Hand-over note after the visit to the navies' rescue group.

They need one submarine rescue vehicle: a crewed, battery-driven submersible that swims free from its mother ship, sits down on the escape hatch of a sunken submarine and brings the survivors up. One a year is the most we would ever build. It is a premium product. Safety comes before price, but they won't pay for show.

**People**
- Each trip takes 15 survivors and an attendant, with the pilots in air at normal pressure.
- Survivors may be at up to 5 bar over the sea's surface pressure, and must stay at it until they are in the ship's decompression chamber.
- If the vehicle is trapped, everyone aboard must be able to breathe for 96 hours.

**Sea**
- Diving depth is 610 m. The hull must not collapse below 1.5 times that pressure.
- Speed is 4 knots. It must also hold still over the hatch in a current.
- The submarine may lie at up to 60 degrees.
- Debris of up to 25 kg must be cleared from the hatch.
- With all power lost, it must still come up.

**What it must fit**
- The rescue seat is the flat STANAG 1297 kind, 1.1 m inside and 1.6 m outside.
- The decompression chamber's trunk clamps on a 900 mm ring. It comes straight from astern and wants a way 1.1 m wide.
- The ship lifts at a single point, 30 t at most with people aboard. The planned dry weight is 27 t.
- As carried on deck it may be 3.5 m wide and 10.5 m long.

It lives in salt water and on an open deck, and is knocked about in launching.

We are a heavy engineering firm. We have welding, machining, sheet and tube work in house. Foundries, moulders, foam and plastics firms are within reach, and the subsea trade sells us equipment.

The designer's answer:

**Two pressures in one hull**

At 610 m the sea presses with 1025 × 9.81 × 610 = 6.13 MPa, so nothing may collapse below 9.2 MPa. From inside, the survivors' room pushes with 0.5 MPa while the pilots sit at normal pressure. That means two compartments with a bulkhead between them.

A sphere is the lightest shape for depth. Sixteen people at 444 mm each round its wall need a circle of 16 × 0.444 / π = 2.26 m, though, and with a 0.75 m battery pod on each side that makes 3.76 m. The deck allows 3.5 m. I take a cylinder of 1.8 m with two facing benches, 3.55 m long, and a 1.6 m cylinder ahead of it for the pilots.

The shell is 28 mm of structural steel S355, ordered as a normalised fine-grain grade. At depth it carries 6.13 × 886 / 28 = 194 MPa, against a yield of about 345. A quenched alloy steel would allow a thinner wall but hardens and cracks beside welds, and this hull is all welds. Ring frames keep it from buckling before it yields, 470 mm apart over most of the chamber and 570 mm beside the floor hatch. I estimate 10 MPa for the weakest bay. Courses are rolled, heads are spun and rings are cut from plate, which suits a single hull.

**The seat and the hatches**

The skirt seals between 1340 and 1500 mm, inside the seat's 1100 to 1600. Once it is drained the sea holds the vehicle down with 6.13 × π/4 × 1500² = 10.8 MN. Rubber can't carry that, so a steel land of 1280 to 1330 mm bears on the seat at about 106 MPa.

The floor, bulkhead and stern hatches must hold pressure from either face. A plain cover with dogs seats well one way only. I use a flat cover 74 mm thick with six bayonet lugs. The sea puts 6.13 × π/4 × 648² = 2.0 MN on them, about 83 MPa on the faces behind the teeth's ramps. Two lip seals face opposite ways. A 36:1 gearbox with a handwheel on each face turns the cover 30 degrees, and a bolt driven by the pressure under the cover blocks it until that pressure is gone. The openings are 620 mm.

**Weight, lift and slope**

Eight battery modules of 17 kWh go into two dry steel pods beside the keel. Behind the hull, the 5.3 m pods would take the length from 9.4 m to about 14.7 m. Inside, they would take the survivors' room. Outside they are also ballast: each pod hangs on six release bolts and sinks when it is let go.

Syntactic foam of 350 kg/m³ lifts 0.675 kg a litre, and about 6.9 m³ of it balances the steel. Most is routed from boards to fill the room round the hull. The forty half-sleeves round the pods are alike, so they are worth a mould. Ballast water in bladders under floor and benches is pumped out as the survivors come in.

For slopes, a 260 kg steel block on each side (0.16 × 0.23 × 0.9 m) runs 824 mm either way on a self-locking screw, and 240 l of water moves between stern and bow. The screw pushes 10 kN, while the block weighs 2.6 kN even if it hangs upright.

**Standing still over a hatch**

One propeller with a rudder steers only when the vehicle moves. I use two ducted main propellers that swivel 20 degrees each way, two side thrusters that tilt through 90 degrees, and one cross thruster at each end.

Each main motor gives 240 N m at 1000 rpm, which is 25 kW, and drives its propeller directly for about 5 kN. If the turned inflow puts 5 × sin 20° = 1.7 kN on the nozzle, 0.41 m behind the pivot, the swivel needs 0.7 kN m. Its actuator gives 0.9.

The small thrusters are hydraulic. Four motors of 14 cm³ at 800 rpm take 45 l/min, and the two power packs give 56. A wave of 24 kPa twists a bow plane with 2.3 kN m. The actuator holds 4, and an 80 mm stock in two bushes takes the bending, so the actuator's shaft only turns it.

The nozzles and small ducts are sand cast in aluminium, since a foil ring on struts is awkward to weld. The small propellers are printed in nylon powder. The main blades are stainless plate, ground thin at the edges and welded to a turned hub. They have no twist, which costs some efficiency but saves a casting pattern for two propellers.

At full stretch the arm holds 25 kg about 1.55 m from the shoulder: 25 × 9.81 × 1.55 = 380 N m, plus its own weight. Its ram gives 750 at the worst lever. The elbow needs 25 × 9.81 × 1.05 = 257 N m plus the forearm's weight, and has 450.

**Outside and between**

Fairings are 4 and 5 mm aluminium sheet, rolled to single curves and carried on plate frames. Only the cheeks and blends can't be rolled to one radius, and these are thermoformed in ASA. Tube guards take the knocks.

Windows, flasks, actuators, pumps, batteries and life support are bought. Power, hydraulic and signal lines run outside the hull, mostly through two cable ways a side in frames and foam. Each electrical or oil way through the hull is a penetrator with a plug inside, and each pipe has a stop valve on the dry side.

**Closing the hull for good**

A bayonet cover is 766 mm across at its narrowest and will not pass a 620 mm opening. All three therefore go in as bare steel before the stern seam is welded. Hull and stern end are stress relieved first, their seats are machined, and the closing seam is relieved under heating mats. After the outside frames are on, nothing more is welded to the hull. It is painted and tested empty at 77 bar outside and 7.5 inside. Only then do benches, cables and people's gear go in, through the hatches and the bow window. In service the battery racks slide out aft, the walkway lifts off, and each power pack comes out under its own panel.

**Against the brief**

- **Depth:** to be tested. The plain shell carries 194 MPa, but I estimate 208 beside the floor opening and about 195 in the middle of the flat hatch covers, with more at the rims of their holes. The collapse pressure, about 10 MPa against 9.2, is an estimate too. The test at 77 bar can't prove 92, so collapse must be worked out for shells 2.4 mm out of round, heads and covers.
- **15 survivors and attendant:** met in number, with 16 places. Broad shoulders take about 510 mm against the 444 here, so a seating trial must show that all fit.
- **5 bar inside:** met for strength. The shell carries only 0.5 × 872 / 28 = 16 MPa, and the bulkhead keeps the pilots at normal pressure. The chamber's relief valve opens at this same 5 bar, so there is no margin. It must open at 5.5 bar, and the inside test rise to 1.5 × 5.5 = 8.25 bar.
- **96 hours:** met for people at rest. The absorbent lasts 110 hours, and 260 l of oxygen at 200 bar gives each of 18 people 30 l an hour over 96 hours.
- **4 knots:** to be tested. The dynamic pressure is 2.2 kPa, so 10 kN of thrust covers a drag area of 4.6 m².
- **Holding still in a current:** to be tested. The thrusters push in every direction, but I have no drag figure for flow from the side.
- **60 degrees:** missed. I estimate 30 degrees bow down, and nothing on board can roll it that far. A skirt extension must bolt on for steeper seats, angled at all that the bow lacks of 60 degrees once the top is lighter, which is more than 30. Whether the stern then clears the submarine and the whole stays under the 30 t lift must still be checked.
- **25 kg:** met for the lift if the arm's own weight takes under 750 − 380 = 370 N m at the shoulder and 450 − 257 = 193 at the elbow, which the weight list must show. The jaw works ahead of the bow and reaches only about 60 mm below the skirt's lip, so the hatch must be cleared before landing, with the vehicle hovering low.
- **Rising without power:** to be tested. A hand pump drops 270 kg (weight in water) and two pods of about 130 kg each, and air can blow two 150 l tanks. On a seat, the same pump must first flood the skirt, which the sea holds down with 10.8 MN.
- **Rescue seat:** met, if the vehicle lands within 50 mm of the seat's centre.
- **Transfer trunk:** the 900 mm ring is met, but the straight way is missed. It is 1.18 m wide, yet the stern thruster hangs 472 mm above the axis, where a round trunk of 1.1 m needs 550. The thruster must go up by more than 550 − 472 = 78 mm, and the tail's wall and foam be cut away for its duct and jet; the play must be settled with the chamber's owner.
- **27 t dry:** missed, at an estimated 28.4 t. Outside steel that neither stiffens the pilots' hull nor carries the lift or the pods must give way to bolted aluminium, from the top down, until 0.95 t is saved; each kilo spares 0.52 kg of keel foam. At equal thickness that takes 0.95 / (1 − 2.7 / 7.85) = 1.45 t of steel, and a weight list must show that so much can go.
- **30 t lift:** to be tested. It comes to 29.8 t by estimate, with almost nothing in hand. It must be weighed once the steel above is saved. The single point is a 90 mm pin, which 292 kN midway between its plates bends at 148 MPa; pin, plates and welds must be worked out with the ship's factor for jerks.
- **Width:** to be tested. It comes to 3497 mm over the fenders with the propulsors straight, and rubber and welds can use up the last 3 mm. The 12 mm fenders must be made thinner. Turned fully outward, the nozzles reach 3.54 m, so they must be set straight before stowing.
- **Length:** met, about 9.4 m of the 10.5 with the forearm hanging.
- **Salt water and knocks:** to be tested. Paint, zinc anodes and the guards are there for them. How long the anodes last has to be calculated.
- **Price:** not costed.

Three more points stay open. Buoyancy acts only about 57 mm above the centre of gravity, 37 mm with survivors aboard and 22 mm with all weights dropped, so stability is thin, and people moving about could tip it. The lighter top and smaller keel floats must cure that in every state, which an inclining test has to prove, though the bow then tips less. The vehicle floats too low to open the top hatch at sea and must be lifted aboard first. Air bags must raise the hatch clear in case the ship can't lift; their size has to be worked out. And a damaged bayonet cover can be replaced only by cutting the hull. The navies must be asked about that; if they refuse, the stern end needs a bolted joint.

I have yet to put these changes into the model that follows. All of them hold up its release.

design.py (build123d, millimetres) builds the pieces and their assembly, and ends with product, the parts list, where each made piece names the folder of its shop programs. Its other words: bodies: what moves as one, the first standing still; joins: how the copies of a body hold; joints: a tree, each at 0 in the pose drawn; stops: copies that meet at the end of a range; loops: pins that close a linkage; couples: gears, screws, belts and cables; cables: drawn only; order: each copy with the way it comes from, and how far; show: about six seconds of the product at work; bends: pressed aside as the other moves; yearly: how many are made in a year; spec: the ratings, loads, sizes and flows of such a product; drives: what moves each axis; tools: tool points with their payload; balances: it walks, flies, swims or balances. Part 1 of 8:

FILE: design.py
"""Crewed submarine rescue vehicle for 610 m: x runs aft, port is -y, z = 0 is the lip of the skirt seal."""
import math
from contextlib import contextmanager

from build123d import *


# ---------------------------------------------------------------- sizes
# Names that end in _H are heights above the hull's axis, those in _Z above the skirt seal.
AXIS_Z, SEAM = 1730, 0.1  # SEAM: root gap of a weld round a shell
PITCH = {3: 0.5, 4: 0.7, 5: 0.8, 6: 1, 8: 1.25, 10: 1.5, 12: 1.75, 16: 2, 20: 2.5, 24: 3}
CLEAR = {3: 3.4, 4: 4.5, 5: 5.5, 6: 6.6, 8: 9, 10: 11, 12: 13.5, 16: 17.5, 24: 25}
HEAD_D = {3: 5.5, 4: 7, 5: 8.5, 6: 10, 8: 13, 10: 16, 12: 18, 16: 24}
KEY = {3: 2.5, 4: 3, 5: 4, 6: 5, 8: 6, 10: 8, 12: 10, 16: 14}
CHAMFER, FACED, GROUND = 0.8, 1, 0.4  # what the mill and the grinder take off a plate's sealing face
EDGE_BREAK = 0.5  # on the long cut edges that deck crew and divers handle
# All other cut edges are deburred by hand, 0.2 to 0.5, before they are coated; they are drawn square

# Pressure hull
HULL_R, PILOT_R, HULL_T = 900, 800, 28  # for 61 bar from outside and 5 from inside
BOW_HEAD_T, SKIRT_T = 25, 25
COURSE_L, FLOOR_COURSE_L = 920, 1300
CHAMBER_FORE, CHAMBER_AFT = -FLOOR_COURSE_L / 2 - COURSE_L, FLOOR_COURSE_L / 2 + 2 * COURSE_L
CROWN_R, CORNER_R, HEAD_T, BULKHEAD_T = 1150, 350, 30, 30  # the chamber's dished ends
TRUNK_D, TRUNK_T, COLLAR_L, COLLAR_T = 813, 50, 130, 40
TRUNK_HOLE = TRUNK_D / 2 + 1.9 * SEAM
PILOT_FORE = -3400
BOW_HEAD = dict(hole=400, t=BOW_HEAD_T, legs=[450, (60, 30), (590, 60), 80])
TOWER_X, TOWER_Z, TOWER_L, TOWER_T = -2820, 2890, 520, 40
FLOOR_TRUNK_Z, FLOOR_TRUNK_L, END_TRUNK_L, END_TRUNK_PROUD = 720, 370, 130, 20
RING_PITCH = 470
RING_XS = [-570 - k * RING_PITCH for k in (2, 1, 0)] + [570 + k * RING_PITCH for k in range(5)]
RING_T, RING_R, RING_FLANGE_W, RING_FLANGE_T = 16, 790, 70, 12
INSIDE_R, FLOOR_RING_GAP, HULL_RING_W = RING_R - RING_FLANGE_T, 38, 85  # the ring over the floor hatch ends on its trunk
FLOOR_FLANGE = dict(t=RING_FLANGE_T, legs=[(INSIDE_R, 360 - 2 * FLOOR_RING_GAP)])
BOSS_D, BOSS_L, BOSS_SUNK, BOSS_PROUD, PLATE_D, PLATE_PCD = 80, 70, 30, 20, 160, 90  # a boss takes one fitting on each face, a plate four
CHAMBER_PLATE_X, CHAMBER_PLATE_ANGLE, PILOT_PLATE_X, PILOT_PLATE_ANGLES = -340, 30, -2130, (10, 30)  # to each side of the crown
CABIN_VENT_X, CABIN_VENT_ANGLE = -3310, 18  # the pilots' relief valve and vent, ahead of the tower
SKIRT = dict(hole=TRUNK_HOLE, t=SKIRT_T, legs=[(750, 52), (230, 38), 390])
SKIRT_PLUG, SKIRT_FLOOD, SKIRT_VALVE, SKIRT_PORT_SLOPE, SKIRT_CAMERA_Z, VALVE_L = -20, 20, 60, 45, 380, 85  # bearings from aft, on the skirt's dome
SUCTION_R, SUCTION_ANGLE, SUCTION_ZS = 605, 175, (230, 25)  # both hoses run round the wall and end 15 over the seat on the fore side, the low one when it mates
FITTINGS = {"Connector": (36, 55), "Power connector": (42, 75), "Hull union": (28, 50, 12), "Relief valve": (40, 65), "Cabin relief valve": (44, 65), "Flood valve": (44, 95), "Tank valve": (40, 70), "Flask valve": (44, 75),
            "Signal penetrator": (36, 55), "Power penetrator": (42, 75), "Oil penetrator": (44, 55), "Signal plug": (36, 55), "Power plug": (42, 75), "Oil plug": (44, 55)}
STEM_L, RECEPTACLE_L, PLUG_GAP = 25, 20, 4  # a penetrator's stem goes right through its plate, and ends inside in the receptacle for its plug
SKIRT_FLANGE_OD, SKIRT_FLANGE_ID, SKIRT_FLANGE_T = 1500, 1240, 30  # for a flat rescue seat of the STANAG 1297 kind
LAND_OD, LAND_ID, LAND_T = 1330, 1280, 30  # it bears on the seat when the seal is a quarter down
SEAL_HIGH, SEAL_BACK, SEAL_W, SEAL_RING_W, SEAL_RING_T, SEAL_SCREWS = 40, 8, 80, 30, 8, 12
SEAL_PCD = SKIRT_FLANGE_OD - SEAL_W

# Windows. Each pane floats between two gaskets inside a spacer ring, and no screw passes through it
WINDOW_OD, WINDOW_ID, WINDOW_SEAT_T, WINDOW_PCD, WINDOW_SCREWS = 1080, 760, 50 - FACED, 1030, 12
BOW_DOME_R, BOW_DOME_T, BOW_DOME_SUNK, BOW_DOME_OD, BOW_DOME_FLANGE, BOW_CLAMP_ID, BOW_CLAMP_T = 475, 70, 100, 980, 25, 930, 20
TOP_RING_OD, TOP_RING_ID, TOP_RING_T, TOP_PCD, TOP_SCREWS = 816, 590, 30 - 2 * GROUND, 780, 8
TOP_DOME_R, TOP_DOME_T, TOP_DOME_OD, TOP_DOME_FLANGE, TOP_CLAMP_ID, TOP_CLAMP_T = 350, 45, 736, 20, 704, 12
PORT_AT, PORT_D, PANE_D, PANE_T, PORT_OD, PORT_RING_T, PORT_PCD = (98, 169), 90, 124, 41, 205, 20, 165  # on the sea side of the floor hatch
BEARING_GASKET, CLAMP_GASKET, PANE_PLAY, RIM_CORD = 1, 4, 2.5, 3  # acrylic grows seven times as much as steel; a rubber cord in that play centres each dome
CLAMPED, GASKET_PLAY = 0.8 * CLAMP_GASKET, 0.5

# Face seals and their grooves (middle diameter, width, depth): each is pressed down by a fifth
CORD, SEAL_SECTION, SEAL_HEEL, SEAL_LIP = 6, (13, 12), (4, 9.2), 2  # a hatch's seal has a thin lip, which closes with under 0.3 N a mm until the pressure gets beneath it
WINDOW_GROOVE, TOP_GROOVE = [(d, 8, 4.8 - BEARING_GASKET) for d in (954, 716)]  # outside the wall of the dome, which carries the load
PORT_GROOVE, POD_GROOVE = [(d, 8, 4.8) for d in (106, 660)]
HATCH_GROOVE, *LOCK_GROOVES = [(d, 14, 9.5) for d in (670, 648, 692)]

# Chamber pressure seats them. The sea puts 2 MN on the lugs and lifts a cover by 0.5, which the inner seal's lip follows with 1.85 to spare and the hinge arm by bending
# The two lips push back with 1.3 kN at most: 180 N m up the ramps, and 100 more for the floor cover's weight
HATCH_BORE, SEAT_OD, SEAT_T, SEAT_LAND_D = 620, 900, 40, 820
COVER_D, COVER_T, COVER_GAP = 720, 75 - 2 * GROUND, 0.05
COVER_Z = SEAT_T - FACED + COVER_GAP
COVER_TOP = COVER_Z + COVER_T
HINGE, HINGE_R, HINGE_W, HINGE_PIN, HINGE_PLAY, LUG_T, STOP_OFF, STOP_HIGH = (460, 122), 40, 58, 25, 0.75, 20, 45, 140
HATCH_OPENS, STERN_HATCH_OPENS = 100, 78
# A bayonet's arm is pinned to a shaft that runs in two flanged bushes: a door's weight puts 15 MPa on them, and it droops by 1 at most
DOOR_LUG_T, DOOR_BUSH_D, BUSH_FLANGE, DOOR_PLAY, HINGE_PIN_SLOPE = 25, 44, (56, 2), 0.25, 65
DOOR_LUG_Y = HINGE_W / 2 + DOOR_PLAY + BUSH_FLANGE[1]
STAY_R, STAY_ANGLE, STAY_D, STAY_EAR = 110, 60, 16, 26  # 48 MPa in the pin at 30 degrees of heel with a man falling against the door
INTERLOCK_R, INTERLOCK_D, INTERLOCK_STROKE = 275, 14, 20  # 30 mbar under a cover shoots this bolt into the hinge arm, and the bayonet can't be turned
# Past 50 degrees the floor hatch winds up a spring, so that it hangs on the winch's rope all the way, with 130 N m at least when the bow is 30 degrees down
CHECK_D, CHECK_YS, CHECK_HUB_Y, CHECK_PIN_Y, CHECK_SHAFT_END, CHECK_FOOT = 130, (230, 420), 195, 212, 250, (88, 275, 405, 15)
CHECK_FEET = [(x, y) for x in (-76, 76) for y in (292, 388)]
HOIST_X, HOIST_FEET, HOIST_FOOT_T, HOIST_BEAM_W, HOIST_BEAM_T = -1170, (140, 42), 12, 120, 20  # 3 kN on each screw at the winch's rating
HANDLE, HANDLE_AT, STOP_PAD_R, EQUALISER_R, EQUALISER_ANGLES = (160, 70), 290, 250, 250, (-100, -70)
ARM_NOSE, ARM_Z, ARM_T, ARM_SCREW_XS = 125, COVER_TOP + 1, 26, (145, 185, 225)
RAMP_DROP, TOOTH_RAMP = 4, 10  # the lead-in that draws a cover onto its seals, and its angle
LOCK_LUGS, LOCK_LUG_R, LOCK_LUG_ANGLE, LOCK_TOOTH_R, LOCK_T, LOCK_GAP, LOCK_PLAY = 6, 403, 24, 374, 50, 15, 0.1
LOCK_TURN, LOCK_Z = 180 / LOCK_LUGS, COVER_TOP + LOCK_PLAY - FACED  # LOCK_Z: the top of the wall, over which the teeth are faced back; land and teeth are faced in one setting after welding
LOCK_WALL = dict(t=(SEAT_OD - SEAT_LAND_D) / 2, legs=[(SEAT_LAND_D / 2, 360 - 2 * LOCK_GAP)])
GEAR_RATIO, GEAR_D, GEAR_HIGH, GEAR_FLANGE, GEAR_PCD, GEAR_LUG_T = 36, 160, 105, 15, 185, 20  # three turns, and 25 N a hand for 280 N m
WHEEL_D, WHEEL_T, WHEEL_SQUARE, SPINDLE_D, WHEEL_OFF = 400, 15, 17, 25, (110, 115)  # a handwheel under and over the cover; fingers have 35 over the viewport's screws
MATING_ID, MATING_T = 700, 40 - FACED  # the stern flange, as wide as a seat, which the transfer chamber's clamp grips
DOG_T, DOG_Z, DOG_REACH, DOG_HANDLE, DOG_PIN, SLEEVE_D, SLEEVE_L, SLEEVE_PROUD = 25, -55, 60, (110, 14), 10, 50, 137, 8  # the top hatch's hook
DOG_TURN = 90 + math.degrees(math.asin((-DOG_Z - DOG_HANDLE[1]) / DOG_HANDLE[0]))
DOG_SEAL_ZS, PEG_L, CATCH_T = (30, 50), 30, 20
SLEEVE_LEAD_L, SLEEVE_LEAD_ANGLE, SLEEVE_LEAD_R = 4, 15, 3  # to ISO 3601-2: each mouth is 0.9 wider than the unsqueezed O-rings
SLEEVE_LEAD_IN = (SLEEVE_LEAD_L * math.tan(math.radians(SLEEVE_LEAD_ANGLE)), SLEEVE_LEAD_L)
DOG_SPINDLE = dict(outer=[(SPINDLE_D - 0.05, -DOG_T - 0.5, SLEEVE_L + DOG_T + 0.5)], grooves=[(SPINDLE_D - 4.8, z - 2, z + 2) for z in DOG_SEAL_ZS])
BALANCER_D, BALANCER_YS, BALANCER_PEG, BALANCER_FEET = 100, (64, 264), (-44, 22), [(68, 100), (68, 230)]  # from the top hatch's hinge
SHAFT_D, HUB_D, HUB_L, HUB_PIN, CROSS_PIN = 40, 70, 70, 20, 16
HUB = dict(outer=[(HUB_D, 0, HUB_L)])
HINGE_END = DOOR_LUG_Y + DOOR_LUG_T + 2
HINGE_SHAFT, FLOOR_HINGE_SHAFT = [dict(outer=[(SHAFT_D - 0.04, -HINGE_END, end)]) for end in (HINGE_END, CHECK_SHAFT_END)]
BOSS, PLATE = [dict(outer=[(d, 0, BOSS_L)]) for d in (BOSS_D, PLATE_D)]

# Interior
FLOOR_H, BENCH_H, BENCH_Y, BEARER_T, FLOOR_W, FLOOR_T = -560, -240, 400, 16, 520, 8
BLADDER_L, SIDE_BLADDER, TRIM_BLADDER_L, WATER_MAIN = 390, (490, 470), 1350, (735, -150)
BLADDER_T, SPOUT_Y, SPOUT_BORE = 1, 790, 12
PIPE_AT, PIPE_D, PIPE_T, MASK_XS, MASK_SLOPE = (150, 820), 34, 5, [-805, 1275, 2215], 35
OUTLET_D, OUTLET_L, OUTLET_THREAD, OUTLET_BORE = 32, 22, (20, 18), 12  # welded on a breathing main for each mask set
# 96 kg of lithium hydroxide take up 77 kg of carbon dioxide, what 16 people breathe out in 110 hours; the pilots have 12 kg of their own
CHEST, CHEST_R, CHEST_ANGLES, CHEST_SHELF_L, CHEST_SHELF_T = (366, 700, 250), 770, (-90, 0), 390, 8
CHEST_SWING = (-450, -300)  # y and height of the line about which the lower chest is laid down
BENCH = dict(t=4, legs=[30, (8, -90), 285, (8, 90), 360])
PILOT_FLOOR_H, PILOT_FLOOR_L, PILOT_FLOOR_T, FLOOR_HOSE = -530, 1370, 10, (-2090, -470)
CONSOLE = dict(t=4, legs=[50, (8, 90), 290, (8, -90), 170, (8, 90), 250])
CONSOLE_L, CONSOLE_X, CONSOLE_Y = 900, -3350, -240
SEAT = dict(t=5, legs=[90, (10, 90), 200, (10, -90), 330, (10, 80), 320])
SEAT_W, SEAT_Y, SEAT_XS = 400, 20, (-3340, -2415)  # the pilot faces the bow, the second pilot the console
BOARD_L, BOARD_W, BOARD_T, BOARD_INSET, BOARD_LIFT = 160, 100, 1.6, 5, 10
BOARD_PLUGS = dict(supply=(-40, 52), bus=(-40, 26), stop=(-40, 3), stick=(-40, -28), bus_on=(-40, -52), sensors=(-15, -70), coils=(40, 0))
CONSOLE_BAYS, CONTROL_YS = [150, 450, 750], [120, 330, 520]
PAD_D, PAD_T, LADDER_L, LADDER_W, LADDER_T, RUNG_PITCH = 50, 20, 1700, 300, 15, 280
STORES = [("Scrubber", "scrubber", (-2220, 455)), ("Hand pump", "hand pump", (-2280, -420))] + [("Emergency battery", "store", (-3108, y)) for y in (460, 310)]
EMERGENCY_BATTERY, PANEL_X = (500, 125, 330), -2270

SKIN_T, FRAME_T, BOW_FRAME_T = 4, 16, 40
FORE_ARC, AFT_ARC = (370, 590, 590), (430, 540, 640)  # centre y, centre height, outside radius
FORE_RAIL_Y, AFT_RAIL_Y, RAIL_T, RAIL_W, RAIL_H = 915, 1005, 15, 80, 70
HEM_H, LEG_H, DECK_H, DECK_T, DECK_W, DECK_SCREW_IN = 360, 30, 1176, 10, 1000, 30
SEAM_X, STEP_X, MID_FRAME_X = -3450, -950, -1100
BAY, STRUT_FRAME_X = 878, -448
AFT_FRAME_XS = [STEP_X] + [STRUT_FRAME_X + k * BAY for k in range(4)]
TAIL_X = AFT_FRAME_XS[-1] + FRAME_T
FORE_SHOULDER = dict(t=SKIN_T, legs=[FORE_ARC[1] - HEM_H, (FORE_ARC[2] - SKIN_T, 76)])
AFT_SHOULDER = dict(t=SKIN_T, legs=[AFT_ARC[1] - HEM_H, (AFT_ARC[2] - SKIN_T, 83)])
SERVICE_X, PANEL_RIB_T, PANEL_RIB_W = AFT_FRAME_XS[3] + FRAME_T, 20, 45  # the panel over each power pack lifts off inside the stern guard
BLEND_T, BLEND_SLOPE = 4.3, 78
STEP_BLEND = dict(arc=(*FORE_ARC[:2], FORE_ARC[2] + 5.5), length=125, inner=600, top=DECK_H)
HOSE_HOLE, HOSE_HOLE_D = (-750, 2420), 40
WAYS = [((610, 950), 200), ((250, 1025), 170)]  # cable ways through floats and frames
FRAME_RIM, FRAME_WINDOW = 55, (505, 690, 845)  # the window round the outer way: inner edge, sill and outer edge
CHEEK_STRAIGHT, CHEEK_DRAFT, CHEEK_H, CHEEK_SCREWS = 50, 1.5, 470, [70, 35, 0]
FOAM_L, FOAM_SHORT, FOAM_W, FOAM_T, FOAM_NOTCH = 830, 330, 355, 50, (200, 220, 215)
FORE_FOAM_XS, AFT_FOAM_XS, SHORT_FOAM_XS, FOAM_SCREW = [-3020, -2020], [20, 1050], [-890, -410], 50
DECK_SLOTS = [-2170, -1960, -1750, -1540, -1330, 640, 850, 1060, 1560, 2090]
NOSE_W, NOSE_R, NOSE_Z, NOSE_T, NOSE_PLATE_T, NOSE_COVER = 660, 255, 2370, 5, 15, (720, 500, 10)
BOW_THRUSTER = (-4245, 2655)
NOSE_WRAP = dict(t=NOSE_T, legs=[BOW_THRUSTER[1] - NOSE_Z, (NOSE_R - NOSE_T, 90), SEAM_X - BOW_FRAME_T / 2 - BOW_THRUSTER[0]])
TUNNEL_D, TUNNEL_L, TUNNEL_HOSE, TUNNEL_HOSE_D, NOSE_SCREWS = 410, 215, 40, 30, [(y, h) for y in (-110, 110) for h in (960, 1120)]
TAIL_W, TAIL_END, TAIL_R, TAIL_Z, TAIL_DEEP, TAIL_T = 1760, 3960, 650, 2925, 305, 5
TAIL_WALL = dict(t=TAIL_T, legs=[TAIL_END - TAIL_X - TAIL_R, (TAIL_R - TAIL_T, 90), TAIL_W - 2 * TAIL_R, (TAIL_R - TAIL_T, 90), TAIL_END - TAIL_X - TAIL_R])
TAIL_BLEND = dict(arc=(*AFT_ARC[:2], AFT_ARC[2] - 110), length=200, inner=TAIL_W / 2 + 5, top=850)
GIRDER_Y, GIRDER_END, GIRDER_SCREWS = 440, 3760, [2400, 3000, 3600]
SHELF_H, SHELF_Y, SHELF_W, SHELF_T, TOP_SHELF_W = 640, 633, 330, 10, 760

# Floats, glued up from boards of syntactic foam. With them the vehicle is neutral with its crew and 1180 kg of ballast water or of people
FLOAT_T, FLOAT_GAP, FLOAT_FOOT, BOW_FLOAT_Y, BAY_BOARDS, BOW_BOARDS, TOP_BOARDS, BILGE_BOARDS = 170, 4, 115, 475, 5, 4, 4, 6
THIN_FLOAT_T, CHEEK_FLOAT_R, PLANE_CORE_T = 130, 490, 150
TANK_FLOAT_T, GUARD_ROOM = 100, (505, 1025)  # the board behind a tank leaves 80 for its screws and their key; the bow floats' notch for the guard
FORE_KEEL_BOARDS, STERN_KEEL_BOARDS, NOSE_FLOAT, NOSE_FLOAT_X, NOSE_BOARDS = 5, 2, (585, 385), -4020, 3  # the bow thruster's hose passes to port of the nose's
TAIL_FLOAT_X, TAIL_FLOAT_T, KEEL_X, KEEL_W, BILGE_W, KEEL_ZS = 2480, 136, 780, 1040, 1800, (480, 1330)
VALVE_ROOM = (420, 830)  # the floats beside the valve packs: inner edge, and the ledge under their hoses
KEEL_STEP_Z, TILT_FLOAT_Y, TILT_BOARDS = 780, 550, 2  # the keel floats are as wide as the bilge floats where they pass under the trim gear
FLANK_Y, FLANK_ZS, FLANK_XS = 940, (1100, 1725), [-2530, -2400, -2252]  # behind the fore flasks, clear of saddle and frame
STERN_BOARDS, STERN_FLOAT_ZS, STERN_FORK_Z, STERN_HOSE_ROOM = 2, (1295, 2620), 2250, (550, 2380)

# Main ballast tanks, 150 l each, open below and blown with air
TANK_T, TANK_END_T, TANK_YS, TANK_BACK_LEAN, TANK_ROOF_LEAN = 3, 12, (720, 1000), 22, 45
TANK_FRONT = dict(t=TANK_T, legs=[685, (6, TANK_ROOF_LEAN), 385])
TANK_BACK = dict(t=TANK_T, legs=[440, (6, TANK_BACK_LEAN), 555])
TANK_SCREWS, TANK_VALVE = [(860, 450), (950, 620), (790, 620)], (765, 965)

# On deck
LIFT_Y, LIFT_T, LIFT_EYE, LIFT_PIN_D, LIFT_PIN_L = 60, 25, (-560, 3130), 90, 210
ROLLERS, ROLLER_D, ROLLER_L, CHEEK_REACH, DECK_ROOM = [(-960, 3060), (330, 3060)], 168, 430, 175, 15  # the walkway lifts off past them
BUOY_X, BUOY_R, LATCH_W, LATCH_HIGH = 1320, 145, 280, 75
DRUM_AT, DRUM_D, DRUM_L = (1845, 3125), 273, 440
MAST_Y, MAST_LEAN, MAST_D, MAST_L, FLOAT_D, FLOAT_L = -170, 23, 32, 980, 170, 290
DECK_RAIL_D, DECK_RAIL_Y, DECK_RAIL_UP, CLEAT_T = 20, 475, 30, 12
FORE_CLEATS, AFT_CLEATS = [-2190, -1600, -600, 390], [490, 1320, 2150]
BOW_EYE_R, BOW_EYE_D = 28, 24  # a lug on each shoulder at the bow seam, in line with the deck rails

# Battery pods, air flasks, trim
POD_Y, POD_H, POD_R, POD_D, POD_T = 1350, -760, 375, 660, 14  # steel, so that a pod sinks when it is let go
POD_X, POD_PITCH, POD_BAYS, RIB_T, JACKET_GAP, JACKET_BORE = -2780, 468, 10, 16, 4, POD_D + 0.2
POD_FLANGE_T, CAP_FLANGE_T, POD_PCD, POD_SCREWS, RACK_PCD, RACK_PLAY = 30 - FACED, 20 - FACED, 706, 8, 530, 3
POD_L, POD_BORE, CAP_FLANGE_ID, RACK_SUNK = POD_BAYS * POD_PITCH - RIB_T, POD_D - 2 * POD_T, POD_D - 70, 3
POD_NOSE = dict(hole=0, t=10, legs=[(332, 60), (168, 30), 15])
POD_TAIL = dict(hole=PLATE_D / 2 + SEAM, t=10, legs=[(387, 45), (124, 45), 20])
STEADY_XS, STEADY_Z, STEADY_D = (-2770, -2580), 1020, 40
HANGER_RIBS, STRUT_RIB, STRIP_RIBS = [3, 9], 5, [1, 4, 6, 8]
LUG_R, LUG_SPREAD, HANGER_LUG, STRUT_LUG, HANGER_T, STRUT_T = 425, 11, 141, 80, 30, 50
STRIP_ANGLES, STRIP_L, STRIP_W, STRIP_T, FENDER_W, FENDER_T = [5, -60], 4520, 150, 8, 115, 12
MODULE, MODULE_PITCH, TRAY_T, TRAY_H, DISC_T = (900, 470, 290), 1100, 10, -165, 15  # battery rack
RACK_GUSSET, RACK_GUSSET_Y = (180, 380), 150
FLASK_AT, FLASK_D, FLASK_T, FLASK_NECK = (1150, -200), 381, 12, (80, 220)  # seamless cylinders for 200 bar; air in the fore pair, oxygen in the aft
FORE_FLASK, AFT_FLASK, SADDLE_T = (-3000, 2140), (-210, 1060), 20
# Each flask is strapped to its saddles on rubber, which also insulates it from hull and anodes
STRAP_W, BAND_L, STRAP_T, CUSHION_T, STRAP_OPEN, STRAP_EAR, STRAP_DRAW, STRAP_SCREW_IN = 50, 200, 6, 2, 42, 44, 2, 186
CRADLE_R = FLASK_D / 2 + CUSHION_T
STRAP = dict(t=STRAP_T, legs=[STRAP_EAR, (9, 90 - STRAP_OPEN), 10, (CRADLE_R, 2 * STRAP_OPEN - 360), 10, (9, 90 - STRAP_OPEN), STRAP_EAR])
FORE_STRAP_X, BAND_X, AFT_STRAP_XS = -2550, -970, [10, 710]
BAND_SADDLES = [-(BAND_L - STRAP_W) / 2, (BAND_L - STRAP_W) / 2]
TRIM_RODS, TRIM_SCREW, ROD_D, ROD_T, ROD_BUSH_D = [(785, -740), (895, -740)], (840, -835), 70, 6, 75  # the tubes sag 1 under their weight
TRIM_L, TRIM_BLOCK, TRIM_BLOCK_AT, TRIM_LEAD, CARRIER_T, TRIM_STOP_T = 900, (160, 230), (865, -580), 7, 20, 95
THRUST_D, THRUST_T = 68, 19  # bearing 51208
NUT_D, NUT_FLANGE_D, NUT_PCD = 63, 95, 78  # flanged nut Tr40 x 7
DROP_X, DROP_SIZE, DROP_Z, DROP_BRIDGE = -1200, (500, 500, 160), 520, (240, 300, 20)  # it hangs under one bolt, with nothing beside it

TUBE_D, TUBE_T, POST_D = 60, 4, 50
BOW_GUARD_Y, BOW_GUARD_BARS = 465, [0.07, 0.3]  # the top hatch swings between the rails with 27 a side
BOW_GUARD = [245, (400, -55), 120, (2490, -41), 116, (120, -84), 520]
LAMP_RAIL_Z, LAMP_RAIL_W, LAMP_RAIL_T, LAMP_RAIL_X, LAMP_RAIL_R = 2340, 90, 24, -4520, 2700
LAMP_RAIL = [(LAMP_RAIL_R, 30), 60, (120, 105), 590]
LAMP_YS, LAMP_BRACKET_T = [595, 1120], 20
LOW_GUARD_X, LOW_GUARD_Z, LOW_GUARD_BOX = -4480, 915, (50, 100, 5)
LOW_GUARD = [762.5, (300, -135), 1700, (300, -135), 762.5]
RUNNER_Y, RUNNER_T, RUNNER_FOOT = 455, 50, (-2720, -2330)
STERN_RAIL = [650, (250, -50), 1780, (200, -90)]
STERN_RAIL_AT, STERN_RAIL_HEADING, STERN_RAIL_ZS = (1318, 1104), 50, (1450, 2470)
SIDE_POST_XS, REAR_POST_Y, GATE_Y, FOOT_T, KNEE_T = [1975, 3160], 630, 590, 12, 70  # the lower rail leaves a gate for the transfer chamber
PUMP_DECK_X, PUMP_DECK_L, PUMP_AT = 2020, 720, (2330, 1120)
SENSOR_BOX_X, SENSOR_BOX_L, SENSOR_BOX_W, SENSOR_BOX_T = -4290, 420, 180, 12

# Main propulsors
SWIVEL_X, SWIVEL_Y, SWIVEL_Z, SWIVEL_RANGE = 3350, 1270, 1870, 20
STERN_PLATE_Y, STERN_PLATE_T, BEAM_ZS, BEAM_L = 760, 20, (1500, 2310), 640
BEAM_W, BEAM_DEEP, BEAM_T, BEAM_R = 250, 190, 10, 24
BEAM = dict(t=BEAM_T, legs=[BEAM_DEEP - BEAM_R - BEAM_T, (BEAM_R, 90), BEAM_W - 2 * (BEAM_R + BEAM_T), (BEAM_R, 90), BEAM_DEEP - BEAM_R - BEAM_T])
CAN_D, CAN_BORE, CAN_FORE, CAN_AFT, CAN_PCD, CAN_SCREWS, CAP_T = 250, 216.2, -370, 270, 233, 6, 30  # honed from tube 250 x 17
BEARING, SHAFT_SEAL, SHIM_T, CAN_PLUG = (60, 110, 22), (60, 80, 8), 1, (82, 90)
SHAFT_SEAT, CAP_SEAT = BEARING[0] + 0.02, BEARING[1] - 0.02  # m5 and N7
FORE_CAP = dict(outer=[(CAN_D, -CAP_T, 0), (CAN_BORE - 0.1, 0, CAP_T)], inner=[(24, -CAP_T, -5), (98, -5, 8 - SHIM_T), (CAP_SEAT, 8 - SHIM_T, CAP_T)], grooves=[(CAN_BORE - 6, 12, 17.5)])
AFT_CAP = dict(outer=FORE_CAP["outer"], inner=[(SHAFT_SEAL[1], -CAP_T, -22), (64, -22, 0), (98, 0, 8), (CAP_SEAT, 8, CAP_T)], grooves=FORE_CAP["grooves"])
PROP_AT, PROP_HUB_D, PROP_HUB_L, PROP_R, PROP_BLADES, BLADE_T, BLADE_PITCH = 350, 130, 140, 300, 4, 15, 13  # about 5 kN for 230 N m at 1000 rpm
BLADE_ROOT, BLADE_KNEE, BLADE_TIP, BLADE_EDGE, BLADE_BEVEL = 45, (150, 110), 135, 1.5, 10  # half chords; both edges are ground thin on the forward face
MOTOR_SHAFT = dict(outer=[(SHAFT_SEAT, CAN_FORE + 8, CAN_FORE + CAP_T), (70, CAN_FORE + CAP_T, CAN_AFT - CAP_T), (SHAFT_SEAT, CAN_AFT - CAP_T, PROP_AT), (49.97, PROP_AT, PROP_AT + PROP_HUB_L)])
PROP_HUB = dict(outer=[(PROP_HUB_D, 0, 110), (90, 110, PROP_HUB_L)], inner=[(50, 0, PROP_HUB_L)])
PROP_PIN, PROP_PIN_D, STACK, SPACER_L, RESOLVER_T, YOKE_T, CAN_LEAD_IN = 125, 12, (-200, 360), 80, 24, 50, (1.5, 4)
RESOLVER_AT = STACK[0] - SPACER_L - RESOLVER_T
NOZZLE = dict(bore=612, od=710, lead=42, tail=238, web=30, hub=(100, CAN_D), struts=4, pad=(356, 56, 28))
PIVOT_L, PIVOT_HOLE = 165, 120
PIVOT_PIN = dict(outer=[(SHAFT_D - 0.05, 0, PIVOT_L)])

# Hydraulic thrusters, planes and their actuators
DUCT_PAD, DUCT_SCREWS, SMALL_PROP_R = 213, [-25, 25], 168
DUCT = dict(bore=346, od=420, lead=32, tail=168, web=24, hub=(40, 130), struts=3, pad=(DUCT_PAD + 2, 84, 40))  # the pad is cast 2 high and milled
MOTOR_PCD, MOTOR_SHAFT_D, MOTOR_SHAFT_L, MOTOR_FLAT, END_WASHER_T, LOCK_WASHER_T = 104, 25, 110, 8, 4, 2
ACTUATOR_PCD, ACTUATOR_FLANGE, ACTUATOR_SHAFT, ACTUATOR_PIN, MOUNT_T, MOUNT_W = 152, 15, 220, 175, 15, 200
TILT_AT, TILT_MOUNT_Y, TILT_OFFSET, TILT_POSE, CRANK_T = (-620, 2570), 865, 190, {-1: 60, 1: 0}, 20
STERN_THRUSTER = (3660, 2412)
PLANE_AT, PLANE_MOUNT_Y, PLANE_ROOT, PLANE_SPAN, PLANE_END_T, PLANE_NOSE, PLANE_RANGE = (-3155, 2300), 808, 1000, 480, 10, 280, 25
PLANE_BEARER_Y, PLANE_FRAME_X, STOCK_L, SPAR_Y, SPAR_D, HONED = 930, -2974, 490, 966, 100, 0.2
# A sea of 24 kPa twists a plane with 2.3 kN m: 147 MPa of shear in the actuator's duplex shaft and in the pin, and 115 of bending in the stock
STOCK_D, STOCK_BUSH_D, PLANE_SHAFT_D, PLANE_PIN_D, PLANE_ACTUATOR, PLANE_ACTUATOR_PCD = 80, 85, 50, 20, (210, 150, 170), 180
FOIL_SLOPE, FOIL = 8, dict(t=3, legs=[620, (600, 30), 6, (50, 136), 6, (600, 30), 620])

# Arm
ARM_AT, ARM_BASE_T, SLEW_HIGH, TURRET_T, LINK_T = (-4355, 750), 15, 105, 15, 15
SHOULDER, UPPER_ARM, LEVER, RAM_FOOT, PIN_D = (195, 150), 510, 70, (400, 70), 20
SHOULDER_POSE, ELBOW_POSE, WRIST_POSE, SHOULDER_LEVER, ELBOW_LEVER = 43, -123, 22, -50, 165
CHEEK_GAP, FOREARM_OFFSET, FOREARM_D, FOREARM_FROM, FOREARM_L, END_T = 34, 115, 130, 110, 430, 12
KNUCKLE_HIGH, KNUCKLE_W, KNUCKLE_FEET, KNUCKLE_BOLTS, FORK_REACH, FORK_T = 55, 90, (46, 25), 20, 65, 8
ROLL_HIGH, PALM_T, JAW_SCALE, FINGER_L = 70, 10, 0.6, 125
SLEW_PCD, SLEW_BOLTS, PALM_BOLTS = 160, (20, 45), 33

# Bought standoff under the boards
HEXAGON_STANDOFF_MALE_M = 3  # both threads, major diameter
HEXAGON_STANDOFF_MALE_PITCH = 0.5  # thread pitch
HEXAGON_STANDOFF_MALE_L = 10  # length of the hexagon, the height that it gives
HEXAGON_STANDOFF_MALE_STUD = 6  # stud length
HEXAGON_STANDOFF_MALE_AF = 5.5  # width across flats
HEXAGON_STANDOFF_MALE_DEPTH = 6  # female thread depth


# ---------------------------------------------------------------- geometry that several pieces share
def polar(radius, angle, about=(0, 0)):
    return about[0] + radius * math.cos(math.radians(angle)), about[1] + radius * math.sin(math.radians(angle))


def circle_of(pcd, count, first=0):
    return [polar(pcd / 2, first + k * 360 / count) for k in range(count)]


def corners(x, y):
    return [(-x, -y), (x, -y), (x, y), (-x, y)]


def walk(legs, start=(0, 0), heading=0, t=0, cuts=lambda radius, angle: 2):
    """The stations (point, heading) on each leg of a centre line. A leg is a length, or (radius, angle to the left); t is a sheet's thickness, whose radii are inside ones."""
    stations = []
    for leg in legs:
        if isinstance(leg, tuple):
            radius, turn, count = leg[0] + t / 2, math.copysign(90, leg[1]), cuts(*leg)
            centre = polar(radius, heading + turn, start)
            stations.append([(polar(radius, heading + leg[1] * k / count - turn, centre), heading + leg[1] * k / count) for k in range(count + 1)])
        else:
            stations.append([(start, heading), (polar(leg, heading, start), heading)])
        start, heading = stations[-1][-1]
    return stations


def trace(stations, offset=0):
    """Draws the line that runs offset to the left of the stations, and gives its ends."""
    for leg in stations:
        points = [polar(offset, heading + 90, point) for point, heading in leg]
        ThreePointArc(*points) if len(points) == 3 else Line(*points)
    return [polar(offset, heading + 90, point) for point, heading in (stations[0][0], stations[-1][-1])]


def fold_line(sheet):
    return walk(sheet["legs"], (0, sheet["t"] / 2), 0, sheet["t"])


def fold_section(sheet):
    """A folded sheet from its end: the first leg lies on the XY plane and runs along X."""
    with BuildSketch(Plane.XZ) as section:
        with BuildLine():
            ends = [trace(fold_line(sheet), side * sheet["t"] / 2) for side in (-1, 1)]
            for a, b in zip(*ends):
                Line(a, b)
        make_face()
    return section.sketch


def on_fold(sheet, leg, along, y, face=1):
    """The plane on a folded sheet's upper face (or lower, -1), so far along a straight leg."""
    point, heading = fold_line(sheet)[leg][0]
    x, z = polar(face * sheet["t"] / 2, heading + 90, polar(along, heading, point))
    (ax, az), (nx, nz) = polar(1, heading), polar(face, heading + 90)
    return Plane((x, y, z), x_dir=(ax, 0, az), z_dir=(nx, 0, nz))


def dish_side(dish, side, sag=0.15):
    """(r, z) along the inside (1) or outside (-1) of a spun head, from its crown at z = 0."""
    cuts = lambda radius, angle: math.ceil(math.radians(angle) / math.sqrt(8 * sag / (radius + dish["t"])))
    legs = walk(dish["legs"], (0, -dish["t"] / 2), 0, dish["t"], cuts)
    points = [polar(side * dish["t"] / 2, heading + 90, point) for point, heading in legs[0][:1] + [s for leg in legs for s in leg[1:]]]
    return [(max(r, 0), z) for r, z in points]


def dish_depth(dish):
    return dish_side(dish, 1)[-1][1]


def dish_section(dish):
    """Half a spun head. Its arcs are drawn in chords, within 0.15 of the curve that the mandrel has"""
    with BuildSketch(Plane.XZ) as section:
        Polygon(*dish_side(dish, -1), *dish_side(dish, 1)[::-1], align=None)
        if dish["hole"]:
            Rectangle(2 * dish["hole"], 2 * HULL_R, mode=Mode.SUBTRACT)
    return section.sketch


def dished_end(t):
    crown = math.degrees(math.asin((HULL_R - t - CORNER_R) / (CROWN_R - CORNER_R)))
    return dict(hole=TRUNK_HOLE, t=t, legs=[(CROWN_R, crown), (CORNER_R, 90 - crown)])


def end_rise(t, r):
    """How far the outside of a dished end stands from its rim, at radius r."""
    corner, between = CORNER_R + t, CROWN_R - CORNER_R
    if r * between >= (HULL_R - corner) * (CROWN_R + t):
        return math.sqrt(corner**2 - (r - HULL_R + corner) ** 2)
    return math.sqrt((CROWN_R + t) ** 2 - r**2) - math.sqrt(between**2 - (HULL_R - corner) ** 2)


def stepped(steps, sign):
    """(r, z) along the diameters (d, from, to) of a turned piece, outside (1) or inside (-1), with a lead-in on each edge."""
    points = []
    for k, (d, z0, z1) in enumerate(steps):
        proud = [not 0 <= n < len(steps) or sign * (d - steps[n][0]) > 2 * CHAMFER for n in (k - 1, k + 1)]
        points += [(d / 2 - sign * CHAMFER, z0), (d / 2, z0 + CHAMFER)] if proud[0] else [(d / 2, z0)]
        points += [(d / 2, z1 - CHAMFER), (d / 2 - sign * CHAMFER, z1)] if proud[1] else [(d / 2, z1)]
    return points


def turned_section(outer, inner=(), grooves=()):
    with BuildSketch(Plane.XZ) as section:
        Polygon(*stepped(outer, 1), *(stepped(inner, -1)[::-1] or [(0, outer[-1][2]), (0, outer[0][1])]), align=None)
        for d, z0, z1 in grooves:
            with Locations((d / 2, z0)):
                Rectangle(20, z1 - z0, align=Align.MIN, mode=Mode.SUBTRACT)
    return section.sketch


def ring(od, bore, holes=(), hole=0):
    with BuildSketch() as sketch:
        Circle(od / 2)
        if bore:
            Circle(bore / 2, mode=Mode.SUBTRACT)
        if holes:
            with Locations(*holes):
                Circle(hole / 2, mode=Mode.SUBTRACT)
    return sketch.sketch


def pierce(points, d):
    with Locations(*points):
        Circle(d / 2, mode=Mode.SUBTRACT)


def panel(x0, y0, x1, y1, mode=Mode.ADD):
    with Locations(((x0 + x1) / 2, (y0 + y1) / 2)):
        Rectangle(abs(x1 - x0), abs(y1 - y0), mode=mode)


def round_corner(sketch, near, radius):
    fillet(sketch.vertices().sort_by_distance((*near, 0))[0], radius)


def link(circles):
    """The outline that wraps the circles (centre, radius), given anticlockwise."""
    ways = []
    for (a, ra), (b, rb) in zip(circles, circles[1:] + circles[:1]):
        ways.append(math.degrees(math.atan2(b[1] - a[1], b[0] - a[0]) - math.acos((ra - rb) / math.dist(a, b))))
    with BuildLine() as outline:
        for k, (centre, radius) in enumerate(circles):
            after, reach = circles[(k + 1) % len(circles)]
            if radius:
                CenterArc(centre, radius, ways[k - 1], (ways[k] - ways[k - 1]) % 360)
            Line(polar(radius, ways[k], centre), polar(reach, ways[k], after))
    make_face(outline.edges())


def drill(at, outward, d, depth):
    with Locations(Plane(at, z_dir=outward)):
        Hole(d / 2, depth)


def tap(at, outward, d, depth):
    """A blind thread, drilled three pitches deeper."""
    with Locations(Plane(at, z_dir=outward)):
        CounterBoreHole((d - PITCH[d]) / 2, d / 2, depth, depth + 3 * PITCH[d])


def boss(d, z0, z1, at=(0, 0), mode=Mode.ADD):
    with Locations((*at, (z0 + z1) / 2)):
        Cylinder(d / 2, abs(z1 - z0), mode=mode)


def block(length, width, z0, z1, at=(0, 0), mode=Mode.ADD):
    with Locations((*at, (z0 + z1) / 2)):
        Box(length, width, abs(z1 - z0), mode=mode)


def groove(sizes, z, at=(0, 0), facing=1):
    """For a seal, in the face at z, which looks up or (-1) down."""
    d, width, depth = sizes
    extrude(Pos(*at, z) * ring(d + width, d - width), -facing * depth, mode=Mode.SUBTRACT)


def ramp(edge, top, angle, drop=RAMP_DROP):
    """A bevel that rises to top, on the left of the edge."""
    way = Vector(edge[1]) - Vector(edge[0])
    with BuildSketch(Plane((*edge[0], top), x_dir=(-way.Y, way.X, 0), z_dir=way)) as section:
        Polygon((0, -drop), (drop / math.tan(math.radians(angle)), 0), (0, 0), align=None)
    extrude(section.sketch, way.length, mode=Mode.SUBTRACT)


def rims(part, axis=Axis.Z):
    """The outline and the openings on both faces of a plate, without its screw holes."""
    faces = part.faces().filter_by(axis).sort_by(axis)
    return [wire for face in (faces[0], faces[-1]) for wire in face.wires() if wire.length > math.pi * HEAD_D[16]]


def break_edges(part, axis=Axis.Z):
    """Free curves are weld seams on the hull, and stay square."""
    chamfer([edge for wire in rims(part, axis) for edge in wire.edges() if edge.geom_type != GeomType.BSPLINE], EDGE_BREAK)


def barrel(d, length, at, axis, mode=Mode.ADD):
    with Locations(Plane(at, z_dir=axis)):
        Cylinder(d / 2, length, mode=mode)


def opening_edge(radius, d, z, count=48):
    """(angle from +X, z) round the opening that takes a trunk of diameter d through a hull course."""
    return [(math.asin(y / (radius - HULL_T)), z + along) for y, along in circle_of(d + 2 * SEAM, count)]


def opening(radius, d, z, turn):
    """Its walls are square to the plate, so that they open into a weld groove; turn: from +X about the axis."""
    edge = opening_edge(radius, d, z)
    rims = [Edge.make_spline([Vector(x, x * math.tan(a), along) for a, along in edge], periodic=True, parameters=list(range(len(edge) + 1))) for x in (0.75 * radius, radius + 10)]
    return Solid.make_loft([Wire([rim]) for rim in rims], ruled=True).rotate(Axis.Z, turn)


def skin_screws(arc):
    """(y, height, slope of the normal) of a shoulder's screws at one frame."""
    y, h, r = arc
    return [(*polar(r, a, (y, h)), a) for a in (65, 30)] + [(y + r, HEM_H + up, 0) for up in (130, 40)]


def rib_x(k):
    return POD_X + k * POD_PITCH


def lug_bolts(angle):
    return [polar(LUG_R, angle + way * LUG_SPREAD, (POD_Y, POD_H)) for way in (-1, 1)]


def lamp_rail_x(y):
    return LAMP_RAIL_X + LAMP_RAIL_R - math.sqrt(LAMP_RAIL_R**2 - y**2)


HEAD, BULKHEAD = dished_end(HEAD_T), dished_end(BULKHEAD_T)
COLLAR_X = CHAMBER_FORE - end_rise(BULKHEAD_T, PILOT_R - COLLAR_T) - COLLAR_L
PILOT_L = COLLAR_X - PILOT_FORE
BOW_FRAME_X = SEAM_X - BOW_FRAME_T / 2
FORE_FRAME_X = lamp_rail_x(BOW_GUARD_Y) - walk(BOW_GUARD)[-1][-1][0][1] + TUBE_D / 2
DECK_Z = AXIS_Z + DECK_H + DECK_T
LAMP_RAIL_END = walk(LAMP_RAIL)[-1][-1][0]
STERN_CORNER = walk(STERN_RAIL, STERN_RAIL_AT, STERN_RAIL_HEADING)[-1]
STERN_X, STERN_Y = STERN_CORNER[-1][0][0], STERN_CORNER[0][0][1]
STERN_HALF, STERN_GATE = [STERN_RAIL + [STERN_CORNER[-1][0][1] - y] for y in (0, GATE_Y)]
HANGER_XS = [rib_x(k) - RIB_T / 2 - HANGER_T for k in HANGER_RIBS]
TRIM_SPAN = HANGER_XS[1] - HANGER_XS[0] - HANGER_T
TRIM_TRAVEL = (TRIM_SPAN - TRIM_L) / 2 - CARRIER_T - TRIM_STOP_T
SHELF_L = BAY - FRAME_T
BEARER_XS = [RING_XS[k] for k in (1, 2, 3, 5, 7)]
BENCH_L = BEARER_XS[-1] - BEARER_XS[0] + 60
UNIT_FEET = {"power": (390, 140), "drive": (390, 110), "valves": (100, 150), "pump": (130, 70), "store": (268, 50), "scrubber": (170, 60), "latch": (120, 120), "hand pump": (100, 60), "chest": (165, 370)}
VALVE_XS, DRIVE_YS = [-280, 0, 280], [-160, 160]


# ---------------------------------------------------------------- pressure hull
# Normalised fine-grain steel, S355NL. Its seams go right through, and are welded with low-hydrogen filler; walls of 40 and more are warmed first
def make_hull_course():
    with BuildPart() as course:
        extrude(ring(2 * HULL_R, 2 * (HULL_R - HULL_T)), COURSE_L)
    return course.part


FLOOR_OPENINGS = [(TRUNK_D, FLOOR_COURSE_L / 2, 0)] + [(PLATE_D, FLOOR_COURSE_L / 2 + CHAMBER_PLATE_X, s * (180 - CHAMBER_PLATE_ANGLE)) for s in (-1, 1)]
PILOT_OPENINGS = [(TRUNK_D, TOWER_X - PILOT_FORE, 0)] + [(PLATE_D, PILOT_PLATE_X - PILOT_FORE, s * angle) for angle in PILOT_PLATE_ANGLES for s in (-1, 1)]

PILOT_OPENINGS += [(BOSS_D, CABIN_VENT_X - PILOT_FORE, s * CABIN_VENT_ANGLE) for s in (-1, 1)]


def make_floor_course():
    with BuildPart() as course:
        extrude(ring(2 * HULL_R, 2 * (HULL_R - HULL_T)), FLOOR_COURSE_L)
        for sizes in FLOOR_OPENINGS:
            add(opening(HULL_R, *sizes), mode=Mode.SUBTRACT)
    return course.part


def make_pilot_course():
    with BuildPart() as course:
        extrude(ring(2 * PILOT_R, 2 * (PILOT_R - HULL_T)), PILOT_L)
        for sizes in PILOT_OPENINGS:
            add(opening(PILOT_R, *sizes), mode=Mode.SUBTRACT)
    return course.part


def make_pilot_collar():
    return tube(2 * PILOT_R, COLLAR_T, COLLAR_L)


def spun(dish):
    with BuildPart() as head:
        revolve(dish_section(dish), Axis.Z)
    return head.part


def make_chamber_head():
    return spun(HEAD)


def make_bulkhead():
    return spun(BULKHEAD)


def make_bow_head():
    return spun(BOW_HEAD)


SKIRT_R, SKIRT_CROWN_Z = dish_side(SKIRT, -1)[-1][0], SEAL_HIGH + SKIRT_FLANGE_T + dish_depth(SKIRT)
SKIRT_PORTS = [SKIRT_PLUG, SKIRT_FLOOD, -SKIRT_VALVE, SKIRT_VALVE]


def skirt_port(bearing):
    """A point on the outside of the skirt's dome, and its normal."""
    crown, (out, up) = SKIRT["legs"][0][0], polar(1, SKIRT_PORT_SLOPE)
    normal = Vector(*polar(out, -bearing), -up)
    return Vector(0, 0, crown) + normal * (crown + SKIRT_T), normal


def make_skirt():
    with BuildPart() as skirt:
        revolve(dish_section(SKIRT), Axis.Z)
        for bearing in SKIRT_PORTS:
            drill(*skirt_port(bearing), BOSS_D + 2 * SEAM, 2 * SKIRT_T)
    return skirt.part


def tube(d, wall, length):
    with BuildPart() as piece:
        extrude(ring(d, d - 2 * wall if wall else 0), length)
    return piece.part


def washer(od, bore, t, holes=(), hole=0):
    with BuildPart() as piece:
        extrude(ring(od, bore, holes, hole), t)
    return piece.part


def turned(sizes, *cross_holes, pin=CROSS_PIN):
    with BuildPart() as piece:
        revolve(turned_section(**sizes), Axis.Z)
        for z in cross_holes:
            drill((0, 0, z), (0, 1, 0), pin, 100)
    return piece.part


def make_tower():
    with BuildPart() as tower:
        extrude(ring(TRUNK_D, TRUNK_D - 2 * TOWER_T), TOWER_L)
        drill((TRUNK_D / 2, 0, TOWER_L + DOG_Z), (1, 0, 0), SLEEVE_D + 2 * SEAM, 2 * TOWER_T)
    return tower.part


def make_floor_trunk():
    return tube(TRUNK_D, TRUNK_T, FLOOR_TRUNK_L)


def make_end_trunk():
    return tube(TRUNK_D, TRUNK_T, END_TRUNK_L)


def make_ring_web():
    return washer(2 * (HULL_R - HULL_T - SEAM), 2 * (RING_R + SEAM), RING_T, [(s * PIPE_AT[0], PIPE_AT[1]) for s in (-1, 1)], PIPE_D + 3 * SEAM)


def make_ring_flange():
    return tube(2 * RING_R, RING_FLANGE_T, RING_FLANGE_W)


def make_floor_web():
    with BuildPart() as web:
        add(make_ring_web())
        block(TRUNK_D + 2 * SEAM, HULL_R, 0, RING_T, (0, -HULL_R / 2), Mode.SUBTRACT)
    return web.part


def folded(sheet, length):
    with BuildPart() as piece:
        extrude(fold_section(sheet), length, dir=(0, 1, 0))
    return piece.part


def make_floor_flange():
    return folded(FLOOR_FLANGE, RING_FLANGE_W)


PLATE_HOLES = circle_of(PLATE_PCD, 4, 45)


def make_penetrator_plate():
    with BuildPart() as plate:
        revolve(turned_section(**PLATE), Axis.Z)
        for hole in PLATE_HOLES:
            drill((*hole, BOSS_L), (0, 0, 1), 24, BOSS_L)
    return plate.part


def make_penetrator_boss():
    with BuildPart() as piece:
        revolve(turned_section(**BOSS), Axis.Z)
        drill((0, 0, BOSS_L), (0, 0, 1), 24, BOSS_L)
    return piece.part


def make_skirt_flange():
    return washer(SKIRT_FLANGE_OD, SKIRT_FLANGE_ID, SKIRT_FLANGE_T, circle_of(SEAL_PCD, SEAL_SCREWS), 10)


def make_skirt_land():
    return washer(LAND_OD, LAND_ID, LAND_T)


def make_skirt_seal():
    """Two lips touch the seat first; the ring that bolts it on lies between them."""
    inner, outer, lips = (SEAL_PCD - SEAL_W) / 2, SKIRT_FLANGE_OD / 2, SEAL_HIGH - SEAL_BACK
    with BuildPart() as seal:
        with BuildSketch(Plane.XZ):
            Polygon((inner, SEAL_HIGH), (inner + 2, 0), (inner + 10, 0), (inner + 22, lips), (outer - 22, lips), (outer - 10, 0), (outer - 2, 0), (outer, SEAL_HIGH), align=None)
        revolve(axis=Axis.Z)
        with PolarLocations(SEAL_PCD / 2, SEAL_SCREWS):
            Hole(CLEAR[10] / 2, SEAL_HIGH)
    return seal.part


def make_seal_ring():
    return washer(SEAL_PCD + SEAL_RING_W, SEAL_PCD - SEAL_RING_W, SEAL_RING_T, circle_of(SEAL_PCD, SEAL_SCREWS), CLEAR[10])


# ---------------------------------------------------------------- windows and hatches
WINDOW_HOLES, TOP_HOLES = circle_of(WINDOW_PCD, WINDOW_SCREWS, 15), circle_of(TOP_PCD, TOP_SCREWS, 22.5)
PORT_HOLES, GEAR_HOLES = circle_of(PORT_PCD, 6), circle_of(GEAR_PCD, 6, 30)
# Holes outside each seal, by which the plate is screwed down while its face and groove are cut
WINDOW_JIG, TOP_JIG, SEAT_JIG, COVER_JIG, POD_JIG = [circle_of(*sizes) for sizes in ((WINDOW_PCD, 4), (TOP_PCD, 4, 45), (SEAT_OD - 40, 4, 45), (COVER_D + 50, 2, 90), (POD_PCD, 4))]
BOW_SPACER_T, TOP_SPACER_T = [BEARING_GASKET + flange + CLAMPED for flange in (BOW_DOME_FLANGE, TOP_DOME_FLANGE)]


def make_window_seat():
    with BuildPart() as seat:
        extrude(ring(WINDOW_OD, WINDOW_ID, WINDOW_HOLES, 16), WINDOW_SEAT_T)
        groove(WINDOW_GROOVE, WINDOW_SEAT_T)
        with Locations(*WINDOW_JIG):
            Hole(CLEAR[6] / 2)
    return seat.part


def make_window_spacer():
    return washer(WINDOW_OD, BOW_DOME_OD + 2 * PANE_PLAY, BOW_SPACER_T, WINDOW_HOLES, CLEAR[16])


def make_window_clamp():
    return washer(WINDOW_OD, BOW_CLAMP_ID, BOW_CLAMP_T, WINDOW_HOLES, CLEAR[16])


def make_window_bearing_gasket():
    return washer(WINDOW_GROOVE[0] - WINDOW_GROOVE[1], WINDOW_ID, BEARING_GASKET)


def make_window_clamp_gasket():
    return washer(BOW_DOME_OD + 2 * (PANE_PLAY - GASKET_PLAY), BOW_CLAMP_ID, CLAMP_GASKET)


def dome(radius, wall, sunk, od, flange):
    with BuildPart() as window:
        with Locations((0, 0, -sunk)):
            Sphere(radius)
        split(bisect_by=Plane.XY.offset(flange / 2))
        extrude(ring(od, 0), flange)
        with Locations((0, 0, -sunk)):
            Sphere(radius - wall, mode=Mode.SUBTRACT)
    return window.part


def make_bow_dome():
    return dome(BOW_DOME_R, BOW_DOME_T, BOW_DOME_SUNK, BOW_DOME_OD, BOW_DOME_FLANGE)


def make_top_dome():
    return dome(TOP_DOME_R, TOP_DOME_T, 5, TOP_DOME_OD, TOP_DOME_FLANGE)


def make_top_spacer():
    return washer(TOP_RING_OD, TOP_DOME_OD + 2 * PANE_PLAY, TOP_SPACER_T, TOP_HOLES, CLEAR[12])


def make_top_clamp():
    return washer(TOP_RING_OD, TOP_CLAMP_ID, TOP_CLAMP_T, TOP_HOLES, CLEAR[12])


def make_top_bearing_gasket():
    return washer(TOP_GROOVE[0] - TOP_GROOVE[1], TOP_RING_ID, BEARING_GASKET)


def make_top_clamp_gasket():
    return washer(TOP_DOME_OD + 2 * (PANE_PLAY - GASKET_PLAY), TOP_CLAMP_ID, CLAMP_GASKET)


DOG_X = -TRUNK_D / 2 - SLEEVE_PROUD
CATCH_X = DOG_X + SLEEVE_L + DOG_T + 1.5


def make_top_ring():
    with BuildPart() as hatch:
        with BuildSketch():
            add(ring(TOP_RING_OD, TOP_RING_ID, TOP_HOLES, 12))
            with Locations((CATCH_X - 35, 0)):
                SlotCenterToCenter(100, 60)
            pierce(TOP_JIG, CLEAR[6])
        extrude(amount=TOP_RING_T)
        groove(TOP_GROOVE, TOP_RING_T)
    return hatch.part


def hinge_back(length, opens=HATCH_OPENS):
    """A point of the face that meets the stop when a hatch stands open."""
    return polar(length, opens + 90, polar(STOP_OFF, opens, HINGE))
